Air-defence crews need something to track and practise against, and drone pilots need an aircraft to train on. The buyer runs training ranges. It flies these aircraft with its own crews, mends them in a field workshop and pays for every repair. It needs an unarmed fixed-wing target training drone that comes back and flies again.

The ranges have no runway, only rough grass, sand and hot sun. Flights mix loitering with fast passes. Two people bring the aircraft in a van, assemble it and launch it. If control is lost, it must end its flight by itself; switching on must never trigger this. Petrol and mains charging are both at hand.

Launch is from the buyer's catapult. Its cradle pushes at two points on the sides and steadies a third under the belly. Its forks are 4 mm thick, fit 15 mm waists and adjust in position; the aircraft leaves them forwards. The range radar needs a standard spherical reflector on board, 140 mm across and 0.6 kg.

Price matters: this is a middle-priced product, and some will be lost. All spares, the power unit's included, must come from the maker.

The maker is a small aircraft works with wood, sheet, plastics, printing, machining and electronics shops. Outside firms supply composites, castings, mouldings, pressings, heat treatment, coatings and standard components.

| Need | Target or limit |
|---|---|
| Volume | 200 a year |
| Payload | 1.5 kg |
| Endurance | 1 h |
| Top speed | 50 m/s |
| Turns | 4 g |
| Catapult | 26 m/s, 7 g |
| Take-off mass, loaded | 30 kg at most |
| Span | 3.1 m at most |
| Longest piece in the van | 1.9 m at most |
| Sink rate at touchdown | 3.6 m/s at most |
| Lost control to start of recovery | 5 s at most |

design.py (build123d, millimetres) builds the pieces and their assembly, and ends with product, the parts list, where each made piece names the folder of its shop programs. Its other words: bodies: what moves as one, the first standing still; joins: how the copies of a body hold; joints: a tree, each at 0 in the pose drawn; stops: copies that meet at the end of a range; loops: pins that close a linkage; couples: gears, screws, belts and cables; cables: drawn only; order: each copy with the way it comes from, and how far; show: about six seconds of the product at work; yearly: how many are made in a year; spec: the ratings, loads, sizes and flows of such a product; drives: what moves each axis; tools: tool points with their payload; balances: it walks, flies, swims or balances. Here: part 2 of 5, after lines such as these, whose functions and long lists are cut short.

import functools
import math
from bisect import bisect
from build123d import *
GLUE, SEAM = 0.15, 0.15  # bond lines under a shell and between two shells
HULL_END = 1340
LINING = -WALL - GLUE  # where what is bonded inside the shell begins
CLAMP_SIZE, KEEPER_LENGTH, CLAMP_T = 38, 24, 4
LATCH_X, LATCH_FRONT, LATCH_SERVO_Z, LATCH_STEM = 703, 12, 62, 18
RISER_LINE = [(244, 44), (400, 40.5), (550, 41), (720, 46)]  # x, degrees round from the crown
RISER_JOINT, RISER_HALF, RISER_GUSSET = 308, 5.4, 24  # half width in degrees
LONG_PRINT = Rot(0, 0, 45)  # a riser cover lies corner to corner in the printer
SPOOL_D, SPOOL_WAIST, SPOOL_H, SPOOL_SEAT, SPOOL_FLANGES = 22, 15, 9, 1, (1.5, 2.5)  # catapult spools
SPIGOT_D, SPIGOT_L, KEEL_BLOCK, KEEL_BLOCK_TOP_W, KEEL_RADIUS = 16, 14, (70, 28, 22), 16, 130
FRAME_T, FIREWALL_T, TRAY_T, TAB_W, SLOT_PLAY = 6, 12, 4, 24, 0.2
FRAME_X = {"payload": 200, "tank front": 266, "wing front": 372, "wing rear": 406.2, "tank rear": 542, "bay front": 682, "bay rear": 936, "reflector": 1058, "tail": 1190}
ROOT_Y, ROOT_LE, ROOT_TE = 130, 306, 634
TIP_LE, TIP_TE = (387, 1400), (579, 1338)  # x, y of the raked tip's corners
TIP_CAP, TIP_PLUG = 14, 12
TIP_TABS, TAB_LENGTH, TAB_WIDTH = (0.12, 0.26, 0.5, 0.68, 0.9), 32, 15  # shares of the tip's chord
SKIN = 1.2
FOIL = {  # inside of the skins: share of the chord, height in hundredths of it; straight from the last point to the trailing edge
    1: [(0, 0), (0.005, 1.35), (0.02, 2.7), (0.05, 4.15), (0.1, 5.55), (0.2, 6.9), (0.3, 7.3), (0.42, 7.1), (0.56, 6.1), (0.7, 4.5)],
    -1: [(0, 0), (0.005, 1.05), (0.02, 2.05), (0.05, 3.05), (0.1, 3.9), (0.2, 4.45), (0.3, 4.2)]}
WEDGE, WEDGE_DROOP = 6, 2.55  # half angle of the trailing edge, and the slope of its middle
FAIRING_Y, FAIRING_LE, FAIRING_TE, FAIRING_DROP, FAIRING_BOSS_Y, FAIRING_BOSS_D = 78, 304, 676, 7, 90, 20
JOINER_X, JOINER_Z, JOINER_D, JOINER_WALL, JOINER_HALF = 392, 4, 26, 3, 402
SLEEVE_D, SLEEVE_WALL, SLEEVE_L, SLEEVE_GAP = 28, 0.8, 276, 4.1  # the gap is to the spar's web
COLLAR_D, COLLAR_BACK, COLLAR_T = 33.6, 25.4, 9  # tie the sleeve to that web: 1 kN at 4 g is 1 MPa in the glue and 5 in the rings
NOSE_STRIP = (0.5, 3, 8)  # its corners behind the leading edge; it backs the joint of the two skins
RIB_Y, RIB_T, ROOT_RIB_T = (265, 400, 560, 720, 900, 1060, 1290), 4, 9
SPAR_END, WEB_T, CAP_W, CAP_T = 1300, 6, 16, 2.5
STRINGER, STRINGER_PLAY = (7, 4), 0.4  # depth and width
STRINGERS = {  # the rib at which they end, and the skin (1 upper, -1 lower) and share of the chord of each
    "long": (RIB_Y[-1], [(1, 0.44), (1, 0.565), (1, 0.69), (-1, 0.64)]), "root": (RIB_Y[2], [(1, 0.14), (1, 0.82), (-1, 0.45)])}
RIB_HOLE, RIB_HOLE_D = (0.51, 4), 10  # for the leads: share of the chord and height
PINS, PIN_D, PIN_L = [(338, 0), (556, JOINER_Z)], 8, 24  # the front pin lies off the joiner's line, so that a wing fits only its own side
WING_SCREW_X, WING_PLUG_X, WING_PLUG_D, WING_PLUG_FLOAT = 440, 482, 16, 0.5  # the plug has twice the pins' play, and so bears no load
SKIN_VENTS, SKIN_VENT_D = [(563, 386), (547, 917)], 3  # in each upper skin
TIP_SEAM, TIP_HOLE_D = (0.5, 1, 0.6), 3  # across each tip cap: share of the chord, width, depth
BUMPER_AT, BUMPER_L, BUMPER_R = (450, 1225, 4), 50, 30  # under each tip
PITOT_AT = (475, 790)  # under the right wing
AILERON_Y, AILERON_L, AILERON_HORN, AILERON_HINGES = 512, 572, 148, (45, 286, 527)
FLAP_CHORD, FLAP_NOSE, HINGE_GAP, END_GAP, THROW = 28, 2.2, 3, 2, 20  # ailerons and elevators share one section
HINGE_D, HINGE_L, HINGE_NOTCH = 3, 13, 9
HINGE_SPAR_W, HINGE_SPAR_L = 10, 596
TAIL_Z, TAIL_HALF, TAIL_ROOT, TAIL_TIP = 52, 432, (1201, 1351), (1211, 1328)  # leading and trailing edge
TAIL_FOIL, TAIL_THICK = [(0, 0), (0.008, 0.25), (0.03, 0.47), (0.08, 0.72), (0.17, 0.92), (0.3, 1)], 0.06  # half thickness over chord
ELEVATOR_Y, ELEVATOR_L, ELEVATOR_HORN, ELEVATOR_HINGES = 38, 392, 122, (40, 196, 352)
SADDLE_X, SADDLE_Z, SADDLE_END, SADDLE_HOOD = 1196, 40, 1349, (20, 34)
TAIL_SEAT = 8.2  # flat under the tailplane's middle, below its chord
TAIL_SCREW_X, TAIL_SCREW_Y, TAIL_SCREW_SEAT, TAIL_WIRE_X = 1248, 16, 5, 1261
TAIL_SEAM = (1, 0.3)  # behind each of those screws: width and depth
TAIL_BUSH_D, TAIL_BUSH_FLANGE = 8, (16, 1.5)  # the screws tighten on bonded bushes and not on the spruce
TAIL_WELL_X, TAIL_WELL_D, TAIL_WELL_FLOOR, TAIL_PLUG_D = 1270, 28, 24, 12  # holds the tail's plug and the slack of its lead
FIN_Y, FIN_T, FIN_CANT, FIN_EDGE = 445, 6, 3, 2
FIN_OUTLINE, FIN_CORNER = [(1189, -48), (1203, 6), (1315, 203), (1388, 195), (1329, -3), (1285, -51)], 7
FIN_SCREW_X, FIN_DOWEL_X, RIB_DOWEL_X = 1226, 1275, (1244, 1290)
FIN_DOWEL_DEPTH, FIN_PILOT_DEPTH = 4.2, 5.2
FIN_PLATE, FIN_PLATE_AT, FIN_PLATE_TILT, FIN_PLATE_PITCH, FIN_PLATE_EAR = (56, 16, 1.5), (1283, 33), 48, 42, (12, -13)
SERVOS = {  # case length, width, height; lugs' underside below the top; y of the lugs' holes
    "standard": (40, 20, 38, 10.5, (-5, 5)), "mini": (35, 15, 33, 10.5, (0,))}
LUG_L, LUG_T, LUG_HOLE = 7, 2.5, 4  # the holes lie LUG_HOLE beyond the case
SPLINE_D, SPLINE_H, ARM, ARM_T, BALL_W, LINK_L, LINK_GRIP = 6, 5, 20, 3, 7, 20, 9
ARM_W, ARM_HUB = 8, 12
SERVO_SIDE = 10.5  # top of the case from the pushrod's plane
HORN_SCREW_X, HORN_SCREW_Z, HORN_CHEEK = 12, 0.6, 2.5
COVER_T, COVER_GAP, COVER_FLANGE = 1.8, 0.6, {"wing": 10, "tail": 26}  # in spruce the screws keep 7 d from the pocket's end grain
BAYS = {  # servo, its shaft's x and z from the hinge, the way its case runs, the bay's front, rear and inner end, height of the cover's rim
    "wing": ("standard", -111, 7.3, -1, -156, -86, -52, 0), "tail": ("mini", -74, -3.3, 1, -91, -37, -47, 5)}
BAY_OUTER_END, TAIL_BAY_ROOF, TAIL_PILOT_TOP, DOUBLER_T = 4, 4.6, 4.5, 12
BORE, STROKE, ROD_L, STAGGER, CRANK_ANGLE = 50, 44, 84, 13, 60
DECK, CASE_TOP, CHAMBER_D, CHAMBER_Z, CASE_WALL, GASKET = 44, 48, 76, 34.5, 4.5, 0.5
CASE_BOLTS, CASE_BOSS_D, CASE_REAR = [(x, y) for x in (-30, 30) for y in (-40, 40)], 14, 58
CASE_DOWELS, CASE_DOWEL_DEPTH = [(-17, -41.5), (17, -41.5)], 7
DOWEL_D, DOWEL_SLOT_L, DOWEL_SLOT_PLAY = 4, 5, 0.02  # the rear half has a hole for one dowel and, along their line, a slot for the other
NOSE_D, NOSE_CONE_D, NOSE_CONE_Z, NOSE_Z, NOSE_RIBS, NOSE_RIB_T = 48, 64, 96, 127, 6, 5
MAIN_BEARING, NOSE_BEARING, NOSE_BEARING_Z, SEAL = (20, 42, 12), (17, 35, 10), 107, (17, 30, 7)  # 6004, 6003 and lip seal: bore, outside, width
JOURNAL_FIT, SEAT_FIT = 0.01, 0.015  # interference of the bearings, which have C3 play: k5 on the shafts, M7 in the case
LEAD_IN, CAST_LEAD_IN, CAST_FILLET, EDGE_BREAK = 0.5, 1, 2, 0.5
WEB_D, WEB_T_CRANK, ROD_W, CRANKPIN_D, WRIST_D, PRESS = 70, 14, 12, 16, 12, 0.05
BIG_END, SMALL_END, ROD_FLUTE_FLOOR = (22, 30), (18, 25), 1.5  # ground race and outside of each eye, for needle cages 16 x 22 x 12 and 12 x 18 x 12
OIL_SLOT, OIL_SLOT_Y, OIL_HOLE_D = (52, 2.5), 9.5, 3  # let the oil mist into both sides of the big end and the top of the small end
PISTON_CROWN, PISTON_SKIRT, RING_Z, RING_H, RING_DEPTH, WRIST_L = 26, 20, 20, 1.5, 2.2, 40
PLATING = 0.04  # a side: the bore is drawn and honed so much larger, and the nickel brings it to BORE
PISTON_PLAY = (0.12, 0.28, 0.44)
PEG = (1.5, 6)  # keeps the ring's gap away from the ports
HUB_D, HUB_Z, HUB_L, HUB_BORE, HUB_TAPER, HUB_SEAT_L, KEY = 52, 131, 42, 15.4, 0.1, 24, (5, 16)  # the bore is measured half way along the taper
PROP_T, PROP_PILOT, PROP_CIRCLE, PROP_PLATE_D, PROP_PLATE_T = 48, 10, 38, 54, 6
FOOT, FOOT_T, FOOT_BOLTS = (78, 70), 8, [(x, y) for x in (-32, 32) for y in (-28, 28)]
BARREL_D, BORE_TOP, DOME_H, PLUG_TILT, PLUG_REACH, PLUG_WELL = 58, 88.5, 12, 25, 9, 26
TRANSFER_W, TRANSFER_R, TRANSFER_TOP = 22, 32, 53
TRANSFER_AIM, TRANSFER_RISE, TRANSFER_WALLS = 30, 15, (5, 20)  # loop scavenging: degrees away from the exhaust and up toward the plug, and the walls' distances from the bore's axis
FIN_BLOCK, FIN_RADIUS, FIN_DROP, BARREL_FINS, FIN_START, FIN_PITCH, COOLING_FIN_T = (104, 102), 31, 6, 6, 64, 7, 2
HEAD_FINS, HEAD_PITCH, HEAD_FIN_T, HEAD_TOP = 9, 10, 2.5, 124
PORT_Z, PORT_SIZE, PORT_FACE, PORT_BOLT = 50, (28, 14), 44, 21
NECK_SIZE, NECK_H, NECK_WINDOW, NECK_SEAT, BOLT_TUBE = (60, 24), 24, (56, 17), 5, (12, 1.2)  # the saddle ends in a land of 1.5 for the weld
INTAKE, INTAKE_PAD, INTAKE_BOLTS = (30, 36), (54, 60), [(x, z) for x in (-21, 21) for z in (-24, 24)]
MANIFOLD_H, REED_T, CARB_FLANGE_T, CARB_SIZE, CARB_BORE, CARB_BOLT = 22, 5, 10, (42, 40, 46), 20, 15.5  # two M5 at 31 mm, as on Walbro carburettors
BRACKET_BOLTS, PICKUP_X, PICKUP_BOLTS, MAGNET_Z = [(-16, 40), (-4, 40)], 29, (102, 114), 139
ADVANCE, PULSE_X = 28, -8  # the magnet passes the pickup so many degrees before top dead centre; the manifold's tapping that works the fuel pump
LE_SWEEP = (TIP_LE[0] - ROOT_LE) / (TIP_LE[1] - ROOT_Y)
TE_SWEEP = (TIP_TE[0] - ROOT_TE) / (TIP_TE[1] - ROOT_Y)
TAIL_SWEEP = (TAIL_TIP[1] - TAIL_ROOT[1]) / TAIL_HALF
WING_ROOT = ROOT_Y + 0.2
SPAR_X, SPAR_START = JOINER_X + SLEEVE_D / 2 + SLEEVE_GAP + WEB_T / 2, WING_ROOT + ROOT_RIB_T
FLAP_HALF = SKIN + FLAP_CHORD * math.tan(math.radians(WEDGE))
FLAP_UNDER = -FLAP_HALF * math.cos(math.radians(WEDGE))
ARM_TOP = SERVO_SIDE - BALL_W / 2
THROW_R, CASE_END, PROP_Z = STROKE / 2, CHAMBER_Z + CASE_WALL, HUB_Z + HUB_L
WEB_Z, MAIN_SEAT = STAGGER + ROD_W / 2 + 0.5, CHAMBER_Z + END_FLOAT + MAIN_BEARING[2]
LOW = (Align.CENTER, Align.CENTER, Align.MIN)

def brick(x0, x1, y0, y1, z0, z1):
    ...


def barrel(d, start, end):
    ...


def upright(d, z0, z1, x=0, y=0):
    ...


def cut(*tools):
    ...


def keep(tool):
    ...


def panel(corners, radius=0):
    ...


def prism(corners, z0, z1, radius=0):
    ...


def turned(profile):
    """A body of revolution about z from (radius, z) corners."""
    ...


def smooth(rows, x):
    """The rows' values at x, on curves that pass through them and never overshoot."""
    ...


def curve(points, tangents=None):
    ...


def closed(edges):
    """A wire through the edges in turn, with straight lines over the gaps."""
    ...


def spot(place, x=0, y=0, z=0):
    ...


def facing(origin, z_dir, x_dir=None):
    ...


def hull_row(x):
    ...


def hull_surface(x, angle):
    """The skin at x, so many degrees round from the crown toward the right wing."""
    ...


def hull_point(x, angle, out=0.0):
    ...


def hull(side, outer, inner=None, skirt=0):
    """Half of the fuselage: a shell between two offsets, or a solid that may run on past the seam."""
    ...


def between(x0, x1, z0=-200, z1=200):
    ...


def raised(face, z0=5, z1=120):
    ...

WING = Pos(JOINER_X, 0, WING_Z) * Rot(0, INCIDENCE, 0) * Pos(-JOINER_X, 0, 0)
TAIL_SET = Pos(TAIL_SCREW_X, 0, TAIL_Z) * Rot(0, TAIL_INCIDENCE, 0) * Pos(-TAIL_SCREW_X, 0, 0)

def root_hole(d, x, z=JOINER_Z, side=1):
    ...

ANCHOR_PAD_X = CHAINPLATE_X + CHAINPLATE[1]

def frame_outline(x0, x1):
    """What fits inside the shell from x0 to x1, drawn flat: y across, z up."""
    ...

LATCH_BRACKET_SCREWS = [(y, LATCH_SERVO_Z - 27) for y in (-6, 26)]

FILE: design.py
LATCH_TOP = round(hull_row(LATCH_X)[2] - LATCH_SERVO_Z + 0.7 + CLAMP_T, 1)
LATCH_SEAT = LATCH_TOP - 2.5


def make_latch():  # lies 4 mm over the hatch, and clears it by 3 mm after a quarter turn
    with BuildPart() as part:
        with BuildSketch(Plane.XY.offset(LATCH_TOP)):
            with Locations((0, LATCH_FRONT - CLAMP_SIZE / 2)):
                RectangleRounded(CLAMP_SIZE, CLAMP_SIZE, 4)
        extrude(amount=-CLAMP_T)
        add(upright(LATCH_STEM, ARM_TOP - ARM_T, LATCH_TOP - 1))
        cut(upright(ARM_HUB + 0.5, 0, ARM_TOP), brick(-ARM_W / 2 - 0.25, ARM_W / 2 + 0.25, -LATCH_STEM, 0, 0, ARM_TOP))  # straddles the servo's arm
        cut(upright(3.4, ARM_TOP, LATCH_SEAT), upright(6.5, LATCH_SEAT, LATCH_TOP))
    return part.part


def lug_holes(kind):
    length, width, _, _, rows = SERVOS[kind]
    return [(x, y) for x in (-width / 2 - LUG_HOLE, length - width / 2 + LUG_HOLE) for y in rows]


def servo_window(kind, play=0.4):
    length, width = SERVOS[kind][:2]
    return brick(-width / 2 - play, length - width / 2 + play, -width / 2 - play, width / 2 + play, -60, 0)


def make_latch_bracket():
    length, width, _, lug, _ = SERVOS["mini"]
    wall = LATCH_X - FRAME_X["bay front"] - FRAME_T
    x0, x1 = -width / 2 - 10, length - width / 2 + 10
    with BuildPart() as part:
        add(brick(x0, x1, -width / 2 - 3, wall, -lug - 8, -lug))
        add(brick(x0, x1, width / 2 + 0.4, wall, -lug - 24, -lug))
        cut(servo_window("mini"), *(upright(2.3, -lug - 8, -lug, x, y) for x, y in lug_holes("mini")))
        cut(*(barrel(2.8, (y, wall, z - LATCH_SERVO_Z), (y, 0, z - LATCH_SERVO_Z)) for y, z in LATCH_BRACKET_SCREWS))
    return part.part


def make_launch_spool():  # the catapult's cradle pushes on it
    r, waist, low, high = SPOOL_D / 2, SPOOL_WAIST / 2, SPOOL_FLANGES[0], SPOOL_H - SPOOL_FLANGES[1]
    return turned([(3.3, -SPIGOT_L), (SPIGOT_D / 2, -SPIGOT_L), (SPIGOT_D / 2, 0), (r, 0), (r, low), (waist, low), (waist, high), (r, high), (r, SPOOL_H - 1), (r - 1, SPOOL_H), (5.5, SPOOL_H), (5.5, SPOOL_SEAT), (3.3, SPOOL_SEAT)])


def riser_section(x, height, tunnel):
    """Two ridges over a tunnel for the riser."""
    def at(share, out):
        return hull_point(x, smooth(RISER_LINE, x)[0] + share * RISER_HALF, out)
    ridge = [(1, 1.5), (0.85, height - 2), (0.5, height), (0.2, height - 0.3), (0, height - 1.2)]
    ridges = [curve([at(-s, h) for s, h in ridge]), curve([at(s, h) for s, h in ridge[::-1]])]
    feet = [curve([at(s, 0.2) for s in shares]) for shares in ((1, 0.65, 0.28), (-0.28, -0.65, -1))]
    return closed([*ridges, feet[0], Edge.make_line(at(0.22, tunnel), at(-0.22, tunnel)), feet[1]])


def make_riser_cover():  # stuck on with silicone, so that the riser peels it off when the parachute opens
    x0, (x1, angle) = RISER_JOINT + 0.5, RISER_LINE[-1]
    y = hull_surface(x1, angle - 0.6 * RISER_HALF).Y
    with BuildPart() as part:
        add(Solid.make_loft([LONG_PRINT * riser_section(x0 + (x1 - x0) * k / 10, 7, 4.6) for k in range(11)]))
        add(LONG_PRINT * (hull(1, 1.8, 0.5) & prism([(x1 - RISER_GUSSET, y), (x1 - 0.5, y), (x1 - 0.5, y - RISER_GUSSET)], 0, 100)))
    return part.part


def make_riser_cap():
    x0, x1 = ANCHOR_PAD_X + 2, RISER_JOINT - 0.5
    with BuildPart() as part:
        add(Solid.make_loft([riser_section(x0 + (x1 - x0) * k / 3, 8.5, 5.6) for k in range(4)]))
        for side in (-1, 1):  # feet at its front
            corners = [hull_surface(x, smooth(RISER_LINE, x)[0] + side * share * RISER_HALF) for x, share in ((x0 + 0.5, 0.7), (x0 + 0.5, 1.5), (x0 + 6, 1.5), (x0 + 16, 0.7))]
            add(hull(1, 1.8, 0.5) & prism([(p.X, p.Y) for p in corners], 0, 100))
    return part.part


# ================================================================ wing

def wing_edges(y):
    return ROOT_LE + LE_SWEEP * (y - ROOT_Y), ROOT_TE + TE_SWEEP * (y - ROOT_Y)


@functools.cache
def foil_shape(side):
    """Points and outward normals of the upper (1) or lower (-1) surface, for a chord of 1."""
    points = [Vector(t, 0, side * h / 100) for t, h in FOIL[side]]
    line = Edge.make_spline([p * 100 for p in points], [(0, 0, side), (Vector(1, 0, 0) - points[-1]).normalized()], scale=False)
    shares = [(k / 16) ** 1.8 for k in range(17)]
    return [((line @ s) / 100, Vector(-(line % s).Z, 0, (line % s).X) * side) for s in shares]


def foil(y, side, out, edges=None):
    """One surface of the wing at y, out from the inside of its skin: the curved front, and the height of the straight rear at any x."""
    le, te = edges or wing_edges(y)
    points = [Vector(le, y, 0) + p * (te - le) + n * out for p, n in foil_shape(side)]
    normal = foil_shape(side)[-1][1]
    ends = [Vector(0, 0, side) * (points[1] - points[0]).length * 0.4, Vector(normal.Z, 0, -normal.X) * side * (points[-1] - points[-2]).length * 1.03]
    return curve(points, ends), lambda x: Vector(x, y, points[-1].Z - (x - points[-1].X) * normal.X / normal.Z)


def foil_wire(y, out, end, edges=None):
    """The whole section, cut off square at x = end."""
    (upper, top), (lower, bottom) = foil(y, 1, out, edges), foil(y, -1, out, edges)
    return closed([upper, Edge.make_line(upper @ 1, top(end)), Edge.make_line(bottom(end), lower @ 1), lower.reversed()])


def foil_height(x, y, side):
    le, te = wing_edges(y)
    row = [(p.X, abs(p.Z)) for p, _ in foil_shape(side)]
    t = (x - le) / (te - le)
    return (te - le) * (smooth(row, t)[0] if t < row[-1][0] else row[-1][1] * (1 - t) / (1 - row[-1][0]))


def wing_half(side, out, past=30):
    """A solid under one surface, running on past the root, the tip and the chord plane."""
    sections = []
    for y in (ROOT_Y - 15, TIP_LE[1] + 15):
        front, rear = foil(y, side, out)
        le, end = front @ 0, rear(wing_edges(y)[1] + past)
        floor = Edge.make_line((end.X + 2, y, -side * (8 + out)), (le.X - 1, y, -side * (8 + out)))
        sections.append(closed([front, Edge.make_line(front @ 1, end), floor]))
    return Solid.make_loft(sections, ruled=True)


def wing_body(side, out, past=30):
    """The same with the bumper that keeps the aileron's horn off the ground."""
    if side > 0:
        return wing_half(side, out, past)
    with BuildPart() as bumper:
        with BuildSketch(Plane(BUMPER_AT)):
            SlotCenterToCenter(BUMPER_L, 2 * (BUMPER_R + out))
            split(bisect_by=Plane.XZ)
        revolve(axis=Axis(BUMPER_AT, (1, 0, 0)))
        split(bisect_by=Plane.XY.offset(-2), keep=Keep.BOTTOM)
    return wing_half(side, out, past) + bumper.part


def wing_solid(out, short, y0, y1):
    return Solid.make_loft([foil_wire(y, out, wing_edges(y)[1] - short) for y in (y0, y1)], ruled=True)


def hinge_line(te, y, sweep, droop):
    """A place on a hinge line: y along it, x aft through the middle of the surface."""
    return Pos(te, y, 0) * Rot(0, 0, -math.degrees(math.atan(sweep))) * Rot(0, droop, 0) * Pos(-FLAP_CHORD, 0, 0)


AILERON_HINGE = hinge_line(wing_edges(AILERON_Y)[1], AILERON_Y, TE_SWEEP, WEDGE_DROOP)
FLAT_UNDER = Rot(0, -WEDGE, 0)  # turns a hinge line's place so that the surface's underside lies level
WING_BAY = AILERON_HINGE * Pos(0, AILERON_HORN, 0) * FLAT_UNDER
TIP_RAKE = math.degrees(math.atan2(TIP_TE[1] - TIP_LE[1], TIP_TE[0] - TIP_LE[0]))
TIP = Pos(*TIP_LE) * Rot(0, 0, TIP_RAKE) * Pos(0, -TIP_CAP)  # x along the skins' raked end


def plan(place, x0, x1, y0, y1, z=0):
    return [spot(place, x, y, z)[:2] for x, y in ((x0, y0), (x1, y0), (x1, y1), (x0, y1))]


def skin_outline():
    """What is left of a formed skin, seen from above."""
    (x0, y0, _), (x1, y1, _) = spot(TIP, -30), spot(TIP, 300)
    y = (y0 + (ROOT_TE - TE_SWEEP * ROOT_Y - x0) * (y1 - y0) / (x1 - x0)) / (1 - TE_SWEEP * (y1 - y0) / (x1 - x0))
    return [(ROOT_LE - 30, WING_ROOT), (wing_edges(WING_ROOT)[1] + 0.3, WING_ROOT), (wing_edges(y)[1] + 0.3, y), (x0, y0)]


def aileron_gap():
    return panel(plan(AILERON_HINGE, -HINGE_GAP, 60, -END_GAP, AILERON_L + END_GAP), 2.2)


def cover_bounds(bay):
    _, _, _, _, front, rear, inner, _ = BAYS[bay]
    return front, rear, inner - COVER_FLANGE[bay], BAY_OUTER_END + COVER_FLANGE[bay]


def cover_screws(bay):
    front, rear, inner, outer = cover_bounds(bay)
    return [(x, y) for x in (front + 10, rear - 8) for y in (inner + 4.5, outer - 4.5)]


def bay_opening():
    front, rear, inner, outer = cover_bounds("wing")
    return panel(plan(WING_BAY, front - COVER_GAP, rear + COVER_GAP, inner - COVER_GAP, outer + COVER_GAP, FLAP_UNDER), 4)


def make_wing_skin(side, pitot=False):
    with BuildPart() as part:
        add(wing_body(side, SKIN))
        cut(wing_body(side, 0, 20))
        keep(prism(skin_outline(), *sorted((side * SEAM / 2, side * 40))) - raised(aileron_gap(), -50, 50))
        if side < 0:
            cut(raised(bay_opening(), -40, 40))
        else:
            cut(*(upright(SKIN_VENT_D, 0, 40, *at) for at in SKIN_VENTS))
        if pitot:
            cut(upright(8, -40, 0, *PITOT_AT))
    return part.part


def cap_height(y, side):
    """The outside of a spar cap: straight from the root to the last rib."""
    root, tip = (min(foil_height(SPAR_X + dx, end, side) for dx in (-CAP_W / 2, CAP_W / 2)) - 0.1 for end in (SPAR_START, SPAR_END))
    return root + (tip - root) * (y - SPAR_START) / (SPAR_END - SPAR_START)


def flat_foil(y, end):
    return Face(Plane.XZ.offset(-y).to_local_coords(foil_wire(y, -GLUE, end)))


def stringer_seat(side, share, y):
    """The middle of a stringer's bonded face at y, and the skin's outward normal there."""
    le, te = wing_edges(y)
    x = le + share * (te - le)
    normal = Vector(foil_height(x - 0.5, y, side) - foil_height(x + 0.5, y, side), 0, side).normalized()
    return Vector(x, y, side * foil_height(x, y, side)) - normal * GLUE, normal


def stringer_length(kind):
    return round(STRINGERS[kind][0] + RIB_T / 2 - SPAR_START)


def make_stringer(kind):
    with BuildPart() as part:
        Box(*STRINGER, stringer_length(kind), align=LOW)
    return part.part


def make_root_rib():
    y = SPAR_START
    with BuildPart() as part:
        with BuildSketch():
            add(flat_foil(y, wing_edges(y)[1] - 22))
            for d, x, z in [(SLEEVE_D + 0.3, JOINER_X, JOINER_Z), (7.5, WING_SCREW_X, JOINER_Z), (WING_PLUG_D, WING_PLUG_X, JOINER_Z), *((PIN_D + 0.1, *at) for at in PINS)]:
                with Locations((x, z)):
                    Circle(d / 2, mode=Mode.SUBTRACT)
        extrude(amount=ROOT_RIB_T, dir=(0, 0, 1))
    return part.part


def make_rib(station):
    y = station + RIB_T / 2
    le, te = wing_edges(y)
    at_aileron = AILERON_Y < station < AILERON_Y + AILERON_L
    with BuildPart() as part:
        with BuildSketch():
            add(flat_foil(y, te - (FLAP_CHORD + HINGE_GAP + HINGE_SPAR_W + 0.4 if at_aileron else 22)))
            with Locations((le + NOSE_STRIP[-1] + 0.2, 0)):
                Rectangle(20, 40, align=(Align.MAX, Align.CENTER), mode=Mode.SUBTRACT)
            for side in (1, -1):
                with Locations((SPAR_X, side * (cap_height(y, side) - CAP_T - 0.1 + 5))):
                    Rectangle(CAP_W + SLOT_PLAY, 10, mode=Mode.SUBTRACT)
            with Locations((SPAR_X, 0)):
                Rectangle(WEB_T + SLOT_PLAY, 30, align=(Align.CENTER, Align.MAX), mode=Mode.SUBTRACT)
            if station < WING_ROOT + SLEEVE_L:
                with Locations((JOINER_X, JOINER_Z)):
                    Circle(SLEEVE_D / 2 + 0.1, mode=Mode.SUBTRACT)
            for at, normal in (stringer_seat(*row, station) for end, rows in STRINGERS.values() if station <= end for row in rows):
                with Locations(Pos(at.X, at.Z) * Rot(0, 0, math.degrees(math.atan2(normal.Z, normal.X)))):
                    Rectangle(2 * STRINGER[0] + SLOT_PLAY, STRINGER[1] + STRINGER_PLAY, mode=Mode.SUBTRACT)
            with Locations((le + RIB_HOLE[0] * (te - le), RIB_HOLE[1])):
                Circle(RIB_HOLE_D / 2, mode=Mode.SUBTRACT)
        extrude(amount=RIB_T, dir=(0, 0, 1))
    return part.part


def make_spar_web():
    corners = [(y, side * (cap_height(y, side) - CAP_T - 0.05)) for side, row in ((-1, (SPAR_START, SPAR_END)), (1, (SPAR_END, SPAR_START))) for y in row]
    with BuildPart() as part:
        with BuildSketch():
            Polygon(*corners, align=None)
            with Locations([(y, 0) for y in RIB_Y]):
                Rectangle(RIB_T + SLOT_PLAY, 30, align=(Align.CENTER, Align.MIN), mode=Mode.SUBTRACT)
        extrude(amount=WEB_T)
    return part.part


CAP_L = round(SPAR_END - SPAR_START) - 1


def make_spar_cap():
    with BuildPart() as part:
        Box(CAP_W, CAP_T, CAP_L, align=LOW)
    return part.part


def make_sleeve_collar():
    with BuildPart() as part:
        with BuildSketch():
            Circle(COLLAR_D / 2)
            Rectangle(SLEEVE_D / 2 + SLEEVE_GAP - GLUE, COLLAR_BACK, align=(Align.MIN, Align.CENTER))
            Circle(SLEEVE_D / 2 + GLUE, mode=Mode.SUBTRACT)
        extrude(amount=COLLAR_T)
    return part.part


def nose_strip_section():
    """Fits the thin end of the wing; toward the root thickened adhesive fills up to 2 mm."""
    le = wing_edges(SPAR_END)[0]
    return [(x, side * round(foil_height(le + x, SPAR_END, side) - 0.3, 1)) for side in (1, -1) for x in NOSE_STRIP[::side]]


def make_nose_strip():
    with BuildPart() as part:
        with BuildSketch(Plane.XZ):
            Polygon(*nose_strip_section(), align=None)
        extrude(amount=CAP_L / 2, both=True)
    return part.part


def hinge_spar_section():
    return [(x, side * ((FLAP_CHORD - x) * math.tan(math.radians(WEDGE)) - GLUE))
            for side, row in ((1, (-HINGE_GAP, -HINGE_GAP - HINGE_SPAR_W)), (-1, (-HINGE_GAP - HINGE_SPAR_W, -HINGE_GAP))) for x in row]


def hinge_holes(stations, side, start, depth, place=Location()):
    return [(HINGE_D + 0.1, spot(place, side * start, y), spot(place, side * (start + depth), y)) for y in stations]


def hinge_spar_holes():
    return hinge_holes([y - AILERON_L / 2 for y in AILERON_HINGES], -1, HINGE_GAP, HINGE_SPAR_W + 2)


def make_hinge_spar():
    with BuildPart() as part:
        with BuildSketch(Plane.XZ):
            Polygon(*hinge_spar_section(), align=None)
        extrude(amount=HINGE_SPAR_L / 2, both=True)
        cut(*(barrel(*h) for h in hinge_spar_holes()))
    return part.part


def flap_section():
    """Aileron and elevator stock, lying on its underside."""
    upper = [(FLAP_CHORD, SKIN), (0, FLAP_HALF), (-FLAP_NOSE, 2)]
    return [spot(FLAT_UNDER.inverse(), x, 0, z)[::2] for x, z in upper + [(x, -z) for x, z in upper[::-1]]]


def flap_holes(hinges):
    return hinge_holes(hinges, 1, 2, HINGE_L - 1.5, FLAT_UNDER.inverse())


def hinge_notch(y):
    return panel(plan(Location(), -9, 2.6, y - HINGE_NOTCH / 2, y + HINGE_NOTCH / 2), 2.2)


def make_flap(length, hinges, horn):
    with BuildPart() as part:
        with BuildSketch(Plane.XZ):
            Polygon(*flap_section(), align=None)
        extrude(amount=length, dir=(0, 1, 0))
        cut(*(raised(hinge_notch(y), -10, 10) for y in hinges))
        cut(*(barrel(*h) for h in flap_holes(hinges)))
        cut(upright(2.4, -10, 10, HORN_SCREW_X, horn), upright(5, HORN_SCREW_Z, 10, HORN_SCREW_X, horn))
    return part.part


def make_horn():  # two cheeks on a base, the ball between them under the hinge line
    cheek = BALL_W / 2 + HORN_CHEEK
    with BuildPart() as part:
        with BuildSketch(Plane.XZ):
            Polygon((1, FLAP_UNDER), (-4.5, -ARM + 1), (4, -ARM - 2), (22, FLAP_UNDER - 3), (22, FLAP_UNDER), align=None)
            with Locations((0, -ARM)):
                Circle(5)
                Circle(3.2 / 2, mode=Mode.SUBTRACT)
        extrude(amount=cheek, both=True)
        cut(brick(-10, 8, -BALL_W / 2, BALL_W / 2, -ARM - 10, FLAP_UNDER - 3), upright(1.8, -ARM, 0, HORN_SCREW_X))
    return part.part


def servo_place(bay):
    _, x, z, runs, *_ = BAYS[bay]
    return facing((x, -SERVO_SIDE, z), (0, 1, 0), (runs, 0, 0))


def cover_floor(bay):
    kind, _, z, *_ = BAYS[bay]
    return z - SERVOS[kind][1] / 2 - 0.22


def make_servo_cover(bay):  # carries the servo on two posts
    kind, shaft_x, _, _, front, rear, inner, rim = BAYS[bay]
    length, width, _, lug, _ = SERVOS[kind]
    x0, x1, y0, y1 = cover_bounds(bay)
    floor, servo = cover_floor(bay), servo_place(bay)
    with BuildPart() as part:
        add(prism(plan(Location(), x0, x1, y0, y1), floor - COVER_T, floor + rim, 4))
        if rim:
            cut(brick(front + 1.5, rear - 1.5, inner, BAY_OUTER_END, floor, floor + rim))
        for start in (-width / 2 - LUG_L - 0.4, length - width / 2 + 0.4):
            add(servo * brick(start, start + LUG_L, -width / 2 - 1, width / 2 + 1, -lug - 9, -lug) & brick(x0, x1, y0, y1, floor - 1, floor + width - 1))
        cut(*(servo * upright(2.3, -lug - 9, -lug, x, y) for x, y in lug_holes(kind)))
        cut(brick(shaft_x - 12, shaft_x + 12, -BALL_W / 2 - ARM_T - 1, -BALL_W / 2 + 1, floor - 5, floor))
        with Locations([facing((x, y, floor - COVER_T), (0, 0, -1)) for x, y in cover_screws(bay)]):
            CounterSinkHole(1.6, 3.05, COVER_T + rim, 90)
    return part.part


def make_servo_doubler():
    front, rear, inner, outer = cover_bounds("wing")
    with BuildPart() as part:
        with BuildSketch():
            add(panel(plan(Location(), front - 3, rear + 8, inner - 10, outer + 10), 5))
            add(panel(plan(Location(), front + 5, rear - 5, inner + COVER_FLANGE["wing"], BAY_OUTER_END), 2), mode=Mode.SUBTRACT)
            with Locations(cover_screws("wing")):
                Circle(1, mode=Mode.SUBTRACT)
            with Locations(((front + rear) / 2, inner)):  # way for the lead
                Rectangle(28, 2 * COVER_FLANGE["wing"] + 4, mode=Mode.SUBTRACT)
        extrude(amount=DOUBLER_T, dir=(0, 0, 1))
    return part.part


def make_wing_tip():
    y0, y1, chord = TIP_TE[1] - 80, TIP_LE[1] + 12, math.dist(TIP_LE, TIP_TE)
    with BuildPart() as part:
        add(wing_solid(SKIN + 1.6, -1, y0, y1))
        with BuildPart(mode=Mode.INTERSECT):
            add(TIP * Solid.extrude(Plane.YZ.offset(-30) * Face(Wire([Edge.make_ellipse(18, TIP_CAP, Plane((0, 3), (0, 1, 0), (0, 0, 1)))])), (330, 0, 0)) & TIP * brick(-30, 300, 0.2, 30, -30, 30))
            for share in TIP_TABS:
                add(TIP * Pos(share * chord, 3) * Rot(0, 0, -TIP_RAKE) * brick(-TAB_WIDTH / 2, TAB_WIDTH / 2, -TAB_LENGTH - 3, 0, 0, 30))
        share, width, depth = TIP_SEAM
        cut((TIP * brick(share * chord, share * chord + width, 0.4, 30, -30, 30)) - wing_solid(SKIN + 1.6 - depth, -1, y0, y1))
        cut(TIP * upright(TIP_HOLE_D, -30, 30, share * chord + 8, TIP_CAP / 2 - 1))
        cut(wing_solid(SKIN + 0.4, -2, y0 - 5, y1 + 5) & TIP * brick(-40, 310, -120, 0.2, -40, 40))
        add(wing_solid(-0.08, 24, y0, y1) & TIP * brick(-30, 300, -TIP_PLUG, 2, -30, 30))  # plug
    return part.part

def make_root_fairing():
    outer, inner = foil_wire(ROOT_Y, SKIN, ROOT_TE), foil_wire(FAIRING_Y, SKIN, FAIRING_TE, (FAIRING_LE, FAIRING_TE))
    with BuildPart() as part:
        add(WING * Solid.make_loft([Pos(0, 0, -FAIRING_DROP) * inner, outer], ruled=True))
        cut(hull(1, GLUE))
        add(WING * barrel(FAIRING_BOSS_D, (WING_SCREW_X, FAIRING_BOSS_Y, JOINER_Z), (WING_SCREW_X, ROOT_Y - 5, JOINER_Z)))  # seat of the wing screw
        cut(*(barrel(*root_hole(*h)) for h in [(SLEEVE_D + 0.3, JOINER_X), (6.6, WING_SCREW_X), (WING_PLUG_D, WING_PLUG_X), *((PIN_D + 0.5, *at) for at in PINS)]))
        for x0, x1 in ((317, 329), (347, 374), (410, 427), (453, 471), (494, 546)):  # pockets
            corners = [(x, ROOT_Y, side * (foil_height(x, ROOT_Y, side) - 2.5)) for side, row in ((1, (x0, x1)), (-1, (x1, x0))) for x in row]
            cut(WING * Solid.extrude(panel(corners, 4), (0, -50, 0)))
    return part.part


# ================================================================ tail

def tail_edges(y):
    return [root + (tip - root) * abs(y) / TAIL_HALF for root, tip in zip(TAIL_ROOT, TAIL_TIP)]


def tail_surface(y, side=1):
    """The curved front of the tailplane at y, up to the elevator's gap, and its trailing edge."""
    le, te = tail_edges(y)
    slope, run = math.tan(math.radians(WEDGE)), FLAP_CHORD + HINGE_GAP + 2
    points = [Vector(le + t * (te - le), y, side * h * TAIL_THICK * (te - le)) for t, h in TAIL_FOIL] + [Vector(te - run, y, side * (SKIN + run * slope))]
    line = Edge.make_spline(points, [(0, 0, side), (1, 0, -side * slope)], scale=False)
    points = [line @ (k / 14) ** 1.8 for k in range(15)]
    return curve(points, [(line % 0) * (points[1] - points[0]).length * 0.4, (line % 1) * (points[-1] - points[-2]).length * 1.03]), Vector(te, y, side * SKIN)


def tail_solid(*stations):
    sections = []
    for y in stations:
        (upper, top), (lower, bottom) = tail_surface(y), tail_surface(y, -1)
        sections.append(closed([upper, Edge.make_line(upper @ 1, top), Edge.make_line(bottom, lower @ 1), lower.reversed()]))
    return Solid.make_loft(sections, ruled=True)


ELEVATOR_HINGE = hinge_line(tail_edges(ELEVATOR_Y)[1], ELEVATOR_Y, TAIL_SWEEP, 0)
TAIL_BAY = ELEVATOR_HINGE * Pos(0, ELEVATOR_HORN, 0)
TAIL_LEDGE = cover_floor("tail") + BAYS["tail"][7]
FIN = Pos(0, FIN_Y, 0) * Rot(-FIN_CANT, 0, 0)


def elevator_gap():
    return panel(plan(ELEVATOR_HINGE, -HINGE_GAP, 60, -END_GAP, ELEVATOR_L + 30), 3.2)


def tail_pockets():
    """Outline and roof of the cover's seat, the servo's pocket and the lead's groove in the right half."""
    x0, x1, y0, y1 = cover_bounds("tail")
    return [(panel(plan(TAIL_BAY, x0 - COVER_GAP, x1 + COVER_GAP, y0 - COVER_GAP, y1 + COVER_GAP), 4), TAIL_LEDGE),
            (panel(plan(TAIL_BAY, x0 + 1, x1 - 1, y0 + COVER_FLANGE["tail"], BAY_OUTER_END), 3.2), TAIL_BAY_ROOF),
            (panel(plan(Location(), TAIL_WIRE_X - 2.5, TAIL_WIRE_X + 2.5, -4, ELEVATOR_Y + ELEVATOR_HORN - 42), 2.2), TAIL_LEDGE + 4)]


def tailplane_holes():
    """Hinge and dowel holes of the right half."""
    return hinge_holes(ELEVATOR_HINGES, -1, HINGE_GAP, HINGE_L - 2, ELEVATOR_HINGE) + [(4.1, (x, TAIL_HALF, 0), (x, TAIL_HALF - 13, 0)) for x in RIB_DOWEL_X]


def make_tailplane():
    right = [raised(elevator_gap(), -20, 20), *(raised(face, -20, roof) for face, roof in tail_pockets()), *(barrel(*h) for h in tailplane_holes()),
             *(TAIL_BAY * upright(2, -20, TAIL_PILOT_TOP, x, y) for x, y in cover_screws("tail")),
             upright(TAIL_BUSH_D + 0.2, -20, 20, TAIL_SCREW_X, TAIL_SCREW_Y), upright(TAIL_BUSH_FLANGE[0] + 0.5, TAIL_SCREW_SEAT, 20, TAIL_SCREW_X, TAIL_SCREW_Y)]
    width, depth = TAIL_SEAM
    right.append(brick(TAIL_SCREW_X, TAIL_ROOT[1], TAIL_SCREW_Y - width / 2, TAIL_SCREW_Y + width / 2, 0, 20) - Pos(0.5, 0, -depth) * tail_solid(0, ELEVATOR_Y))
    with BuildPart() as part:
        add(tail_solid(-TAIL_HALF, 0, TAIL_HALF))
        split(bisect_by=Plane.XY.offset(-TAIL_SEAT))
        cut(*right)
        cut(*(tool.mirror(Plane.XZ) for tool in right))
    return part.part


def make_tail_bush():
    (flange, t), r, foot = TAIL_BUSH_FLANGE, TAIL_BUSH_D / 2, -TAIL_SCREW_SEAT - TAIL_SEAT
    return turned([(2.25, foot), (r, foot), (r, 0), (flange / 2, 0), (flange / 2, t), (2.25, t)])


def make_tail_end_rib():
    with BuildPart() as part:
        add(tail_solid(TAIL_HALF + 0.1, FIN_Y + 3))
        cut(FIN * brick(1100, 1400, 0, 20, -30, 30))
        cut(*(barrel(4.1, (x, TAIL_HALF, 0), (x, TAIL_HALF + 8, 0)) for x in RIB_DOWEL_X))
        cut(FIN * barrel(2.8, (FIN_SCREW_X, 0, 0), (FIN_SCREW_X, -11.5, 0)), FIN * barrel(4.1, (FIN_DOWEL_X, 0, 0), (FIN_DOWEL_X, -8.5, 0)))
    return part.part


FIN_PLATE_PLACE = facing((FIN_PLATE_AT[0], FIN_T, FIN_PLATE_AT[1]), (0, 1, 0), (1, 0, 0)) * Rot(0, 0, -FIN_PLATE_TILT)
FIN_PLATE_HOLES = [(-FIN_PLATE_PITCH / 2, 0), (FIN_PLATE_PITCH / 2, 0), FIN_PLATE_EAR]
FIN_PLATE_SCREWS = [FIN_PLATE_PLACE * Pos(*at) for at in FIN_PLATE_HOLES]


def fin_outline():
    return panel([(x, 0, z) for x, z in FIN_OUTLINE], FIN_CORNER)


def make_fin():
    with BuildPart() as part:
        extrude(fin_outline(), FIN_T, dir=(0, 1, 0))
        fillet([e for f in part.faces().filter_by(Axis.Y) for e in f.edges()], FIN_EDGE)
        cut(barrel(4, (FIN_SCREW_X, 0, 0), (FIN_SCREW_X, FIN_T, 0)), barrel(4.1, (FIN_DOWEL_X, 0, 0), (FIN_DOWEL_X, FIN_DOWEL_DEPTH, 0)))
        cut(*(place * upright(1.6, -FIN_PILOT_DEPTH, 0) for place in FIN_PLATE_SCREWS))
    return part.part


def make_fin_plate():
    with BuildPart() as part:
        with BuildSketch():
            SlotOverall(*FIN_PLATE[:2])
            with Locations((FIN_PLATE_EAR[0], FIN_PLATE_EAR[1] / 2)):
                SlotCenterToCenter(abs(FIN_PLATE_EAR[1]), 8, rotation=90)
            with Locations(FIN_PLATE_HOLES):
                Circle(2.5 / 2, mode=Mode.SUBTRACT)
        extrude(amount=FIN_PLATE[2])
    return part.part


SADDLE_SHELF = TAIL_Z - TAIL_SEAT
TAIL_INSERTS = [TAIL_SET * Pos(TAIL_SCREW_X, y, -TAIL_SEAT) for y in (-TAIL_SCREW_Y, TAIL_SCREW_Y)]


def make_tail_saddle():
    """Takes the tailplane's nose in a slot, carries it on a shelf and closes the end of the fuselage."""
    x0, le = SADDLE_X + 0.2, TAIL_ROOT[0]
    nose = [tail_surface(0)[0] @ s + Vector(-1, -80, 0.35) for s in (0, 0.01, 0.025, 0.05, 0.09, 0.14, 0.2)]
    slot = panel([*nose, (nose[-1].X, -80, 40), (1400, -80, 40), (1400, -80, -TAIL_SEAT), (le + 32, -80, -TAIL_SEAT), *((p.X, p.Y, -p.Z) for p in nose[:0:-1])])
    with BuildPart() as part:
        add(hull(1, 0, skirt=6) & between(x0, SADDLE_END, SADDLE_Z + GLUE))
        extrude((hull(1, LINING - 0.05, skirt=6) & between(x0, HULL_END + 2, SADDLE_Z - 1, SADDLE_Z + 0.3)).faces().filter_by(Plane.XY).sort_by(Axis.Z)[-1], 12, dir=(0, 0, -1))
        cap = [frame_outline(x, x).outer_wire() for x in (HULL_END, SADDLE_END + 8)]
        add(Solid.make_loft([Plane.YZ.offset(x) * w for x, w in zip((HULL_END + 0.2, SADDLE_END + 0.5), cap)], ruled=True))
        with BuildSketch(Plane(TAIL_SET * Pos(le - 1, 0, 0))):  # the hood over the slot ends in a blunt edge
            Rectangle(60, 160, align=(Align.MIN, Align.CENTER))
            Ellipse(*SADDLE_HOOD, mode=Mode.SUBTRACT)
        extrude(amount=20, mode=Mode.SUBTRACT)
        for ends in ((x0 + 4, TAIL_SCREW_X - 8), (TAIL_SCREW_X + 8, HULL_END - 2)):  # pockets
            half = [hull_row(x)[0] * 0.85 - 7 for x in ends]
            cut(prism([(ends[0], -half[0]), (ends[1], -half[1]), (ends[1], half[1]), (ends[0], half[0])], 0, SADDLE_SHELF - 3, 5))
        add(upright(TAIL_WELL_D + 4, TAIL_WELL_FLOOR - 2, SADDLE_SHELF - 1, TAIL_WELL_X))
        cut(TAIL_SET * Solid.extrude(slot, (0, 160, 0)), upright(TAIL_WELL_D, TAIL_WELL_FLOOR, 60, TAIL_WELL_X), upright(TAIL_PLUG_D + 0.2, 0, 60, TAIL_WELL_X))
        cut(*(place * upright(d, -depth, 1) for place in TAIL_INSERTS for d, depth in ((4.5, 30), (5, 6))))
    return part.part


# ================================================================ engine

def side_prism(face, x0, x1):
    """A shape drawn as (z, y), run across the engine from x0 to x1."""
    return Solid.extrude(Plane((x0, 0, 0), (0, 0, 1), (-1, 0, 0)) * face, (x1 - x0, 0, 0))


def rounded(w, h, r, x=0, y=0):
    return panel(plan(Location(), x - w / 2, x + w / 2, y - h / 2, y + h / 2), r)


def bore_edges(part, d):
    return part.edges().filter_by(GeomType.CIRCLE).filter_by(lambda e: e.is_closed and abs(2 * e.radius - d) < 0.1)


def case_seats(half):
    """Diameter and depth of each bored seat, from the split."""
    main = [(MAIN_BEARING[1] - SEAT_FIT, MAIN_SEAT)]
    seat = NOSE_BEARING_Z + NOSE_BEARING[2]
    return main + [(NOSE_BEARING[1] - SEAT_FIT, seat), (SEAL[1], seat + SEAL[2] + 1)] if half > 0 else main


def case_nose():
    """The cone round the front shaft, with its ribs."""
    root = CASE_END - 1
    rib = Solid.extrude(panel([(x, -NOSE_RIB_T / 2, z) for x, z in ((20, root), (DECK - 1, root), (NOSE_D / 2, NOSE_CONE_Z), (20, NOSE_CONE_Z))]), (0, NOSE_RIB_T, 0))
    rib = rib.fillet(CAST_FILLET, rib.edges().sort_by(SortBy.LENGTH)[-4:].sort_by(Axis.X)[-2:])
    with BuildPart() as part:
        add(turned([(0, root), (NOSE_CONE_D / 2, root), (NOSE_D / 2 + 1, NOSE_CONE_Z), (NOSE_D / 2, NOSE_CONE_Z + 1), (NOSE_D / 2, NOSE_Z), (0, NOSE_Z)]))
        add([Rot(0, 0, 30 + 360 * k / NOSE_RIBS) * rib for k in range(NOSE_RIBS)])
        fillet([e for e in part.edges(Select.NEW) if e.center().Z > CASE_END], CAST_FILLET)
    return part.part


def case_outside(half, stock=0.0):
    """The front (1) or rear (-1) half of the crankcase, with stock on the faces that are machined."""
    reach = STAGGER + FOOT[0] / 2
    with BuildPart() as part:
        with BuildSketch(Plane.XY.offset(-half * stock)):
            Circle(CHAMBER_D / 2 + CASE_WALL)
            Rectangle(2 * (DECK + stock), FOOT[1])
            Rectangle(INTAKE_PAD[0], CASE_TOP + stock, align=(Align.CENTER, Align.MIN))
            RectangleRounded(2 * CASE_BOLTS[-1][0] + CASE_BOSS_D, 2 * CASE_BOLTS[-1][1] + CASE_BOSS_D, CASE_BOSS_D / 2)
        extrude(amount=half * (CASE_END + stock))
        add(brick(*sorted((-half * 28, -half * (DECK + stock))), -FOOT[1] / 2, FOOT[1] / 2, *sorted((half * (CASE_END - 1), half * reach))))
        if half > 0:
            add(case_nose())
            add(brick(-PICKUP_X, -20, -6, 6, CASE_END, PICKUP_BOLTS[1] + 6))
        else:
            add([upright(MAIN_BEARING[1] + 11, -reach - 1, 1 - CASE_END), brick(20, 29, -16, 16, -reach, 1 - CASE_END), brick(28, 36, -40, 40, -reach, 1 - CASE_END)])
            add([upright(CASE_BOSS_D - 1, -CASE_REAR - stock, 1 - CASE_END, x, y) for x, y in CASE_BOLTS])
    return part.part


def case_hollows(half, stock=0.0):
    """Crank chamber, bearing seats, intake, and on each side the cylinder's mouth with the feet of its transfer passages."""
    seats, chamber = case_seats(half), upright(CHAMBER_D, -half * 2, half * CHAMBER_Z)
    bores = [(d - 1.6 * stock, z - stock) for d, z in seats]
    bores += [(NOSE_BEARING[1] + 3, NOSE_BEARING_Z), (SEAL[0] + 4, NOSE_Z + 1)] if half > 0 else [(NOSE_BEARING[1], MAIN_SEAT + 2)]
    hollows = [upright(d, -half * 2, half * z) for d, z in bores] + [Solid.extrude(Plane.XZ.offset(-20) * rounded(*INTAKE, 5), (0, 40, 0))]
    hollows.append(chamber.fillet(CAST_FILLET, chamber.edges().filter_by(GeomType.CIRCLE).sort_by(Axis.Z)[::half][-1:]))
    for (d, _), mouth in zip(seats, (CHAMBER_Z, NOSE_BEARING_Z, NOSE_BEARING_Z + NOSE_BEARING[2])):
        hollows.append(turned([(r, half * z) for r, z in ((0, mouth - 1), (d / 2 + CAST_LEAD_IN, mouth - 1), (d / 2 + CAST_LEAD_IN, mouth), (d / 2 - CAST_LEAD_IN, mouth + 3), (0, mouth + 3))]))
    for side in (1, -1):
        z = -side * STAGGER
        mouth = rounded(BORE + 2, BORE + 2, BORE / 2, z) if z * half < 0 else rounded(2 * abs(z) + BORE + 2, BORE + 2, BORE / 2)
        hollows += [side_prism(mouth, side * 33, side * 50), side_prism(rounded(2 * TRANSFER_R, TRANSFER_W, 6, z), side * 33, side * 50),
                    side_prism(mouth, side * 20, side * 34) & brick(-50, 50, -50, 50, -CHAMBER_Z, CHAMBER_Z)]
    return hollows


def case_taps(half):
    """Tapped holes by the face that they enter: thread, mouth, direction, length of thread."""
    taps = {f"{'+' if side > 0 else '-'}X": [(5, (side * DECK, y, z - side * STAGGER), (-side, 0, 0), 9.5) for z, y in FOOT_BOLTS if (z - side * STAGGER) * half > 0] for side in (1, -1)}
    taps["+Y"] = [(4, (x, CASE_TOP, z), (0, -1, 0), 9) for x, z in INTAKE_BOLTS if z * half > 0]
    if half > 0:
        taps["-X"] += [(3, (-PICKUP_X, 0, z), (1, 0, 0), 6) for z in PICKUP_BOLTS]
        taps["-Z"] = [(5, (x, y, 0), (0, 0, 1), 14) for x, y in CASE_BOLTS]
    return taps


PITCH = {3: 0.5, 4: 0.7, 5: 0.8, 6: 1}


def tapped(d, mouth, along, length):
    """A blind tapped hole, drilled two pitches deeper than its thread."""
    start, along, core = Vector(mouth), Vector(along), d - PITCH[d]
    point = Solid.make_cone(core / 2, 0, core / 2 * math.tan(math.radians(20)), Plane(start + along * (length + 2 * PITCH[d]), z_dir=along))
    return barrel(d, start, start + along * length).fuse(barrel(core, start, start + along * (length + 2 * PITCH[d])), point)


def dowel_holes(half):
    return CASE_DOWELS if half > 0 else CASE_DOWELS[:1]


def dowel_slot():
    with BuildSketch() as sketch:
        with Locations(CASE_DOWELS[1]):
            SlotOverall(DOWEL_SLOT_L, DOWEL_D + DOWEL_SLOT_PLAY)
    return sketch.face()


def make_crankcase(half):  # the halves meet on liquid gasket; of the casting's fillets only the main ones are drawn
    with BuildPart() as part:
        add(case_outside(half))
        cut(*case_hollows(half))
        cut(*(tapped(*t) for row in case_taps(half).values() for t in row), *(upright(DOWEL_D, 0, half * CASE_DOWEL_DEPTH, x, y) for x, y in dowel_holes(half)))
        if half < 0:
            cut(*(upright(5.5, -CASE_REAR, 0, x, y) for x, y in CASE_BOLTS))
            extrude(dowel_slot(), CASE_DOWEL_DEPTH, dir=(0, 0, -1), mode=Mode.SUBTRACT)
    return part.part


PLUG_SEAT = Pos(0, 0, BORE_TOP + DOME_H) * Rot(PLUG_TILT, 0, 0) * Pos(0, 0, PLUG_REACH)


def transfer_passage():
    """Its walls aim the charge at the side of the bore opposite the exhaust, up which it loops to the plug."""
    with BuildPart() as part:
        add(raised(rounded(2 * TRANSFER_R, TRANSFER_W, 6), -5, TRANSFER_TOP + 5))
        keep(Rot(0, 0, TRANSFER_AIM) * brick(0, BORE, -TRANSFER_WALLS[1], -TRANSFER_WALLS[0], -5, BORE_TOP))
        split(bisect_by=Plane((BORE / 2 - 2, 0, TRANSFER_TOP), z_dir=(math.tan(math.radians(TRANSFER_RISE)), 0, 1)), keep=Keep.BOTTOM)
    return part.part


def cylinder_core(stock=0.0):
    """Bore, combustion chamber and transfer passages."""
    r, passage = BORE / 2 + PLATING, transfer_passage()
    with BuildPart() as part:
        add(turned([(0, -5), (r + CAST_LEAD_IN, -5), (r + CAST_LEAD_IN, 0), (r - 0.8 * stock, 3 * (CAST_LEAD_IN + 0.8 * stock)), (r - 0.8 * stock, BORE_TOP - stock), (r - 6 + 9 * stock / DOME_H, BORE_TOP - stock), (r - 15, BORE_TOP + DOME_H), (0, BORE_TOP + DOME_H)]))
        add([passage, passage.mirror(Plane.YZ)])
    return part.part


def cylinder_outside(stock=0.0):
    head = FIN_START + FIN_PITCH * (BARREL_FINS - 1)
    with BuildPart() as part:
        add(raised(rounded(*FOOT, 7), -stock, FOOT_T))
        add([upright(BARREL_D, 1, head + 1), raised(rounded(2 * TRANSFER_R + 10, TRANSFER_W + 10, 10), 1, TRANSFER_TOP + 5)])
        add(brick(-PORT_BOLT - 5.5, PORT_BOLT + 5.5, 0, PORT_FACE + stock, PORT_Z - NECK_SIZE[1] / 2, FIN_START + 1))
        for k in range(BARREL_FINS):
            z = FIN_START + FIN_PITCH * k
            add(raised(rounded(*FIN_BLOCK, FIN_RADIUS, 0, -FIN_DROP), z, z + COOLING_FIN_T * (2 if z == head else 1)))
        crown = raised(rounded(FIN_BLOCK[0] - 6, FIN_BLOCK[1] - 4, FIN_RADIUS, 0, -FIN_DROP), head + 1, HEAD_TOP)
        crown = crown.fillet(15, crown.edges().group_by(Axis.Z)[-1])
        for k in range(HEAD_FINS):
            y = HEAD_PITCH * (k - (HEAD_FINS - 1) / 2) - FIN_DROP
            add(crown & brick(-60, 60, y - HEAD_FIN_T / 2, y + HEAD_FIN_T / 2, head, HEAD_TOP + 1))
        add([PLUG_SEAT * upright(PLUG_WELL + 5, -PLUG_REACH - 7, 0), PLUG_SEAT * upright(PLUG_WELL - 1, -1, stock)])
    return part.part


def port_taps():
    return [(5, (x, PORT_FACE, PORT_Z), (0, -1, 0), 12) for x in (-PORT_BOLT, PORT_BOLT)]


def make_cylinder():
    with BuildPart() as part:
        add(cylinder_outside())
        cut(cylinder_core(), PLUG_SEAT * upright(PLUG_WELL, 0, 30), PLUG_SEAT * upright(10, -PLUG_REACH - 4, 0))  # spark plug M10 x 1
        cut(Solid.extrude(Plane.XZ.offset(-15) * rounded(*PORT_SIZE, 4.5, 0, PORT_Z), (0, PORT_FACE, 0)), *(tapped(*t) for t in port_taps()))
        cut(*(upright(d, z0, z1, x, y) for x, y in FOOT_BOLTS for d, z0, z1 in ((5.5, 0, FOOT_T), (9, FIN_START - 2, HEAD_TOP + 1))))
    return part.part


def make_gasket(outline, openings, bolts, bolt_d):
    with BuildPart() as part:
        with BuildSketch():
            add(outline)
            add(openings, mode=Mode.SUBTRACT)
            with Locations(bolts):
                Circle(bolt_d / 2, mode=Mode.SUBTRACT)
        extrude(amount=GASKET, dir=(0, 0, 1))
    return part.part


def make_cylinder_gasket():
    return make_gasket(rounded(*FOOT, 7), [Face(Wire.make_circle(BORE / 2 + 1)), rounded(2 * TRANSFER_R, TRANSFER_W, 6)], FOOT_BOLTS, 5.5)


def make_intake_gasket():
    return make_gasket(rounded(*INTAKE_PAD, 6), [rounded(*INTAKE, 5)], INTAKE_BOLTS, 4.5)


def make_carburettor_gasket():
    return make_gasket(rounded(CARB_SIZE[0], CARB_SIZE[1] + 1, 6), [Face(Wire.make_circle(CARB_BORE / 2 + 0.25))], [(0, -CARB_BOLT), (0, CARB_BOLT)], 5.5)


def make_exhaust_gasket():
    return make_gasket(rounded(2 * PORT_BOLT + 11, NECK_SIZE[1], 3), [rounded(*PORT_SIZE, 4.5)], [(-PORT_BOLT, 0), (PORT_BOLT, 0)], 5.5)


JOURNAL, NOSE_JOURNAL = MAIN_BEARING[0] + JOURNAL_FIT, NOSE_BEARING[0] + JOURNAL_FIT


def taper(z):
    """Radius of the 1:10 seat, z from the back of the hub. With 40 N m on the nut it holds 100 N m, above the 80 of a firing stroke."""
    return HUB_BORE / 2 - (z - HUB_SEAT_L / 2) * HUB_TAPER / 2


def crank_profile(front):
    """Radius and z of a crank, from its web outward."""
    cheek = WEB_Z + WEB_T_CRANK
    journal = [(WEB_D / 2, WEB_Z), (WEB_D / 2, cheek), (12.5, cheek), (12.5, CHAMBER_Z), (JOURNAL / 2, CHAMBER_Z)]
    end = MAIN_SEAT
    if not front:
        return journal + [(JOURNAL / 2, end - 0.5), (JOURNAL / 2 - 0.5, end)]
    seat, tip = HUB_Z + HUB_SEAT_L - 1, PROP_Z + PROP_T - 8
    return journal + [(JOURNAL / 2, end + 1), (9.7, end + 2), (9.7, NOSE_BEARING_Z), (NOSE_JOURNAL / 2, NOSE_BEARING_Z), (NOSE_JOURNAL / 2, NOSE_Z),
                      (taper(seat - HUB_Z), seat), (6, seat),
                      (6, PROP_Z - 4), (PROP_PILOT / 2 - 0.03, PROP_Z - 3), (PROP_PILOT / 2 - 0.03, tip - 1), (PROP_PILOT / 2 - 1, tip)]  # M12 x 1.25 for the hub's nut


def web_reliefs():
    """What is milled off a web beside its pin, so that the rest is a counterweight."""
    return [panel([(x, side * y) for x, y in ((-10, 50), (-10, 34), (6, 16), (50, 13), (50, 50))], 6.5) for side in (1, -1)]


KEY_Z, KEY_DEPTH = HUB_Z + HUB_SEAT_L / 2 - 0.5, 3


def make_crank(front):  # pressed up in a jig that clocks the webs, and trued between centres to 0.02
    profile = crank_profile(front)
    with BuildPart() as part:
        add(turned([(0, WEB_Z), *profile, (0, profile[-1][1])]))
        cut(*(raised(f, WEB_Z - 1, CHAMBER_Z - 0.9) for f in web_reliefs()), upright(CRANKPIN_D - PRESS, WEB_Z - 1, CHAMBER_Z - 0.9, THROW_R))
        chamfer(bore_edges(part, CRANKPIN_D).sort_by(Axis.Z)[0], LEAD_IN)
        if front:
            with BuildSketch(Plane.YZ.offset(HUB_BORE / 2 - KEY_DEPTH)):
                with Locations((0, KEY_Z)):
                    SlotOverall(KEY[1], KEY[0], rotation=90)
            extrude(amount=KEY_DEPTH + 1, mode=Mode.SUBTRACT)
    return part.part


CENTRE_WEB_T = 2 * STAGGER - ROD_W - 1


def make_centre_web():
    with BuildPart() as part:
        with BuildSketch():
            SlotCenterToCenter(STROKE, WEB_D - STROKE + 2)
            with GridLocations(STROKE, 0, 2, 1):
                Circle((CRANKPIN_D - PRESS) / 2, mode=Mode.SUBTRACT)
        extrude(amount=CENTRE_WEB_T / 2, both=True)
        chamfer(bore_edges(part, CRANKPIN_D), LEAD_IN)
    return part.part


def rod_outline():
    with BuildSketch() as sketch:
        Circle(BIG_END[1] / 2)
        with Locations((ROD_L, 0)):
            Circle(SMALL_END[1] / 2)
        Polygon((0, -7), (ROD_L, -5), (ROD_L, 5), (0, 7), align=None)
        fillet([v for v in sketch.vertices() if 1 < abs(v.Y) < 8], 12)
    return sketch.face()


def rod_flute():
    return rounded(ROD_L - 44, 7, 3.2, ROD_L / 2 + 1)


OIL_HOLE = OIL_HOLE_D, (ROD_L + SMALL_END[1] / 2, 0, 0), (ROD_L + SMALL_END[0] / 2 - 2, 0, 0)


def make_connecting_rod():  # case-hardened: the needles run in its ground eyes
    (length, width), flute = OIL_SLOT, raised(rod_flute(), ROD_FLUTE_FLOOR, ROD_W)
    flute = flute.fillet(3, flute.edges().group_by(Axis.Z)[0])
    with BuildPart() as part:
        extrude(rod_outline(), ROD_W / 2, both=True)
        cut(upright(BIG_END[0], -ROD_W, ROD_W), upright(SMALL_END[0], -ROD_W, ROD_W, ROD_L))
        chamfer(bore_edges(part, BIG_END[0]) + bore_edges(part, SMALL_END[0]), LEAD_IN)
        cut(flute, flute.mirror(Plane.XY))
        cut(*(brick(-length / 2, length / 2, *sorted((side * OIL_SLOT_Y, side * BIG_END[1])), -width / 2, width / 2) for side in (-1, 1)), barrel(*OIL_HOLE))
    return part.part


PISTON_R, BELT_R, LAND_R = ((BORE - play) / 2 for play in PISTON_PLAY)
PISTON_RECESS, PISTON_ROOF, CLIP_GROOVE = (44, 10), PISTON_CROWN - 7, (13.2, 1.1)


def piston_pocket():
    return rounded(ROD_W + 2, 40, 5.5)


PEG_SEAT, PEG_SUNK = facing((0, -PISTON_R, RING_Z + RING_H / 2 + 0.05), (0, 1, 0), (1, 0, 0)), 1  # opposite the exhaust
PEG_HOLE = PEG[0], spot(PEG_SEAT), spot(PEG_SEAT, z=PEG_SUNK + PEG[1])


def make_piston():
    r, inner, groove, land = PISTON_R, PISTON_RECESS[0] / 2, PISTON_R - RING_DEPTH, LAND_R
    with BuildPart() as part:
        add(turned([(0, PISTON_RECESS[1] - PISTON_SKIRT), (inner, PISTON_RECESS[1] - PISTON_SKIRT), (inner, -PISTON_SKIRT), (r, -PISTON_SKIRT), (r, -WRIST_D / 2 - 2), (BELT_R, RING_Z), (groove, RING_Z),
                    (groove, RING_Z + RING_H + 0.1), (land, RING_Z + RING_H + 0.1), (land, PISTON_CROWN - 0.5), (land - 0.5, PISTON_CROWN), (0, PISTON_CROWN)]))
        cut(raised(piston_pocket(), -PISTON_SKIRT, PISTON_ROOF), barrel(WRIST_D + 0.02, (-r, 0, 0), (r, 0, 0)), barrel(*PEG_HOLE))
        cut(*(barrel(CLIP_GROOVE[0], (side * (WRIST_L / 2 + 0.1), 0, 0), (side * (WRIST_L / 2 + 0.1 + CLIP_GROOVE[1]), 0, 0)) for side in (-1, 1)))
    return part.part


PROP_BOLTS = [(PROP_CIRCLE / 2 * math.cos(math.radians(60 * k)), PROP_CIRCLE / 2 * math.sin(math.radians(60 * k))) for k in range(6)]
HUB_RECESS, HUB_FLANGE, KEYWAY_TO = 27, (56, 5), 10
MAGNET = Rot(0, 0, ADVANCE) * facing((HUB_D / 2 - 3.2, 0, MAGNET_Z - HUB_Z), (1, 0, 0), (0, 0, 1))
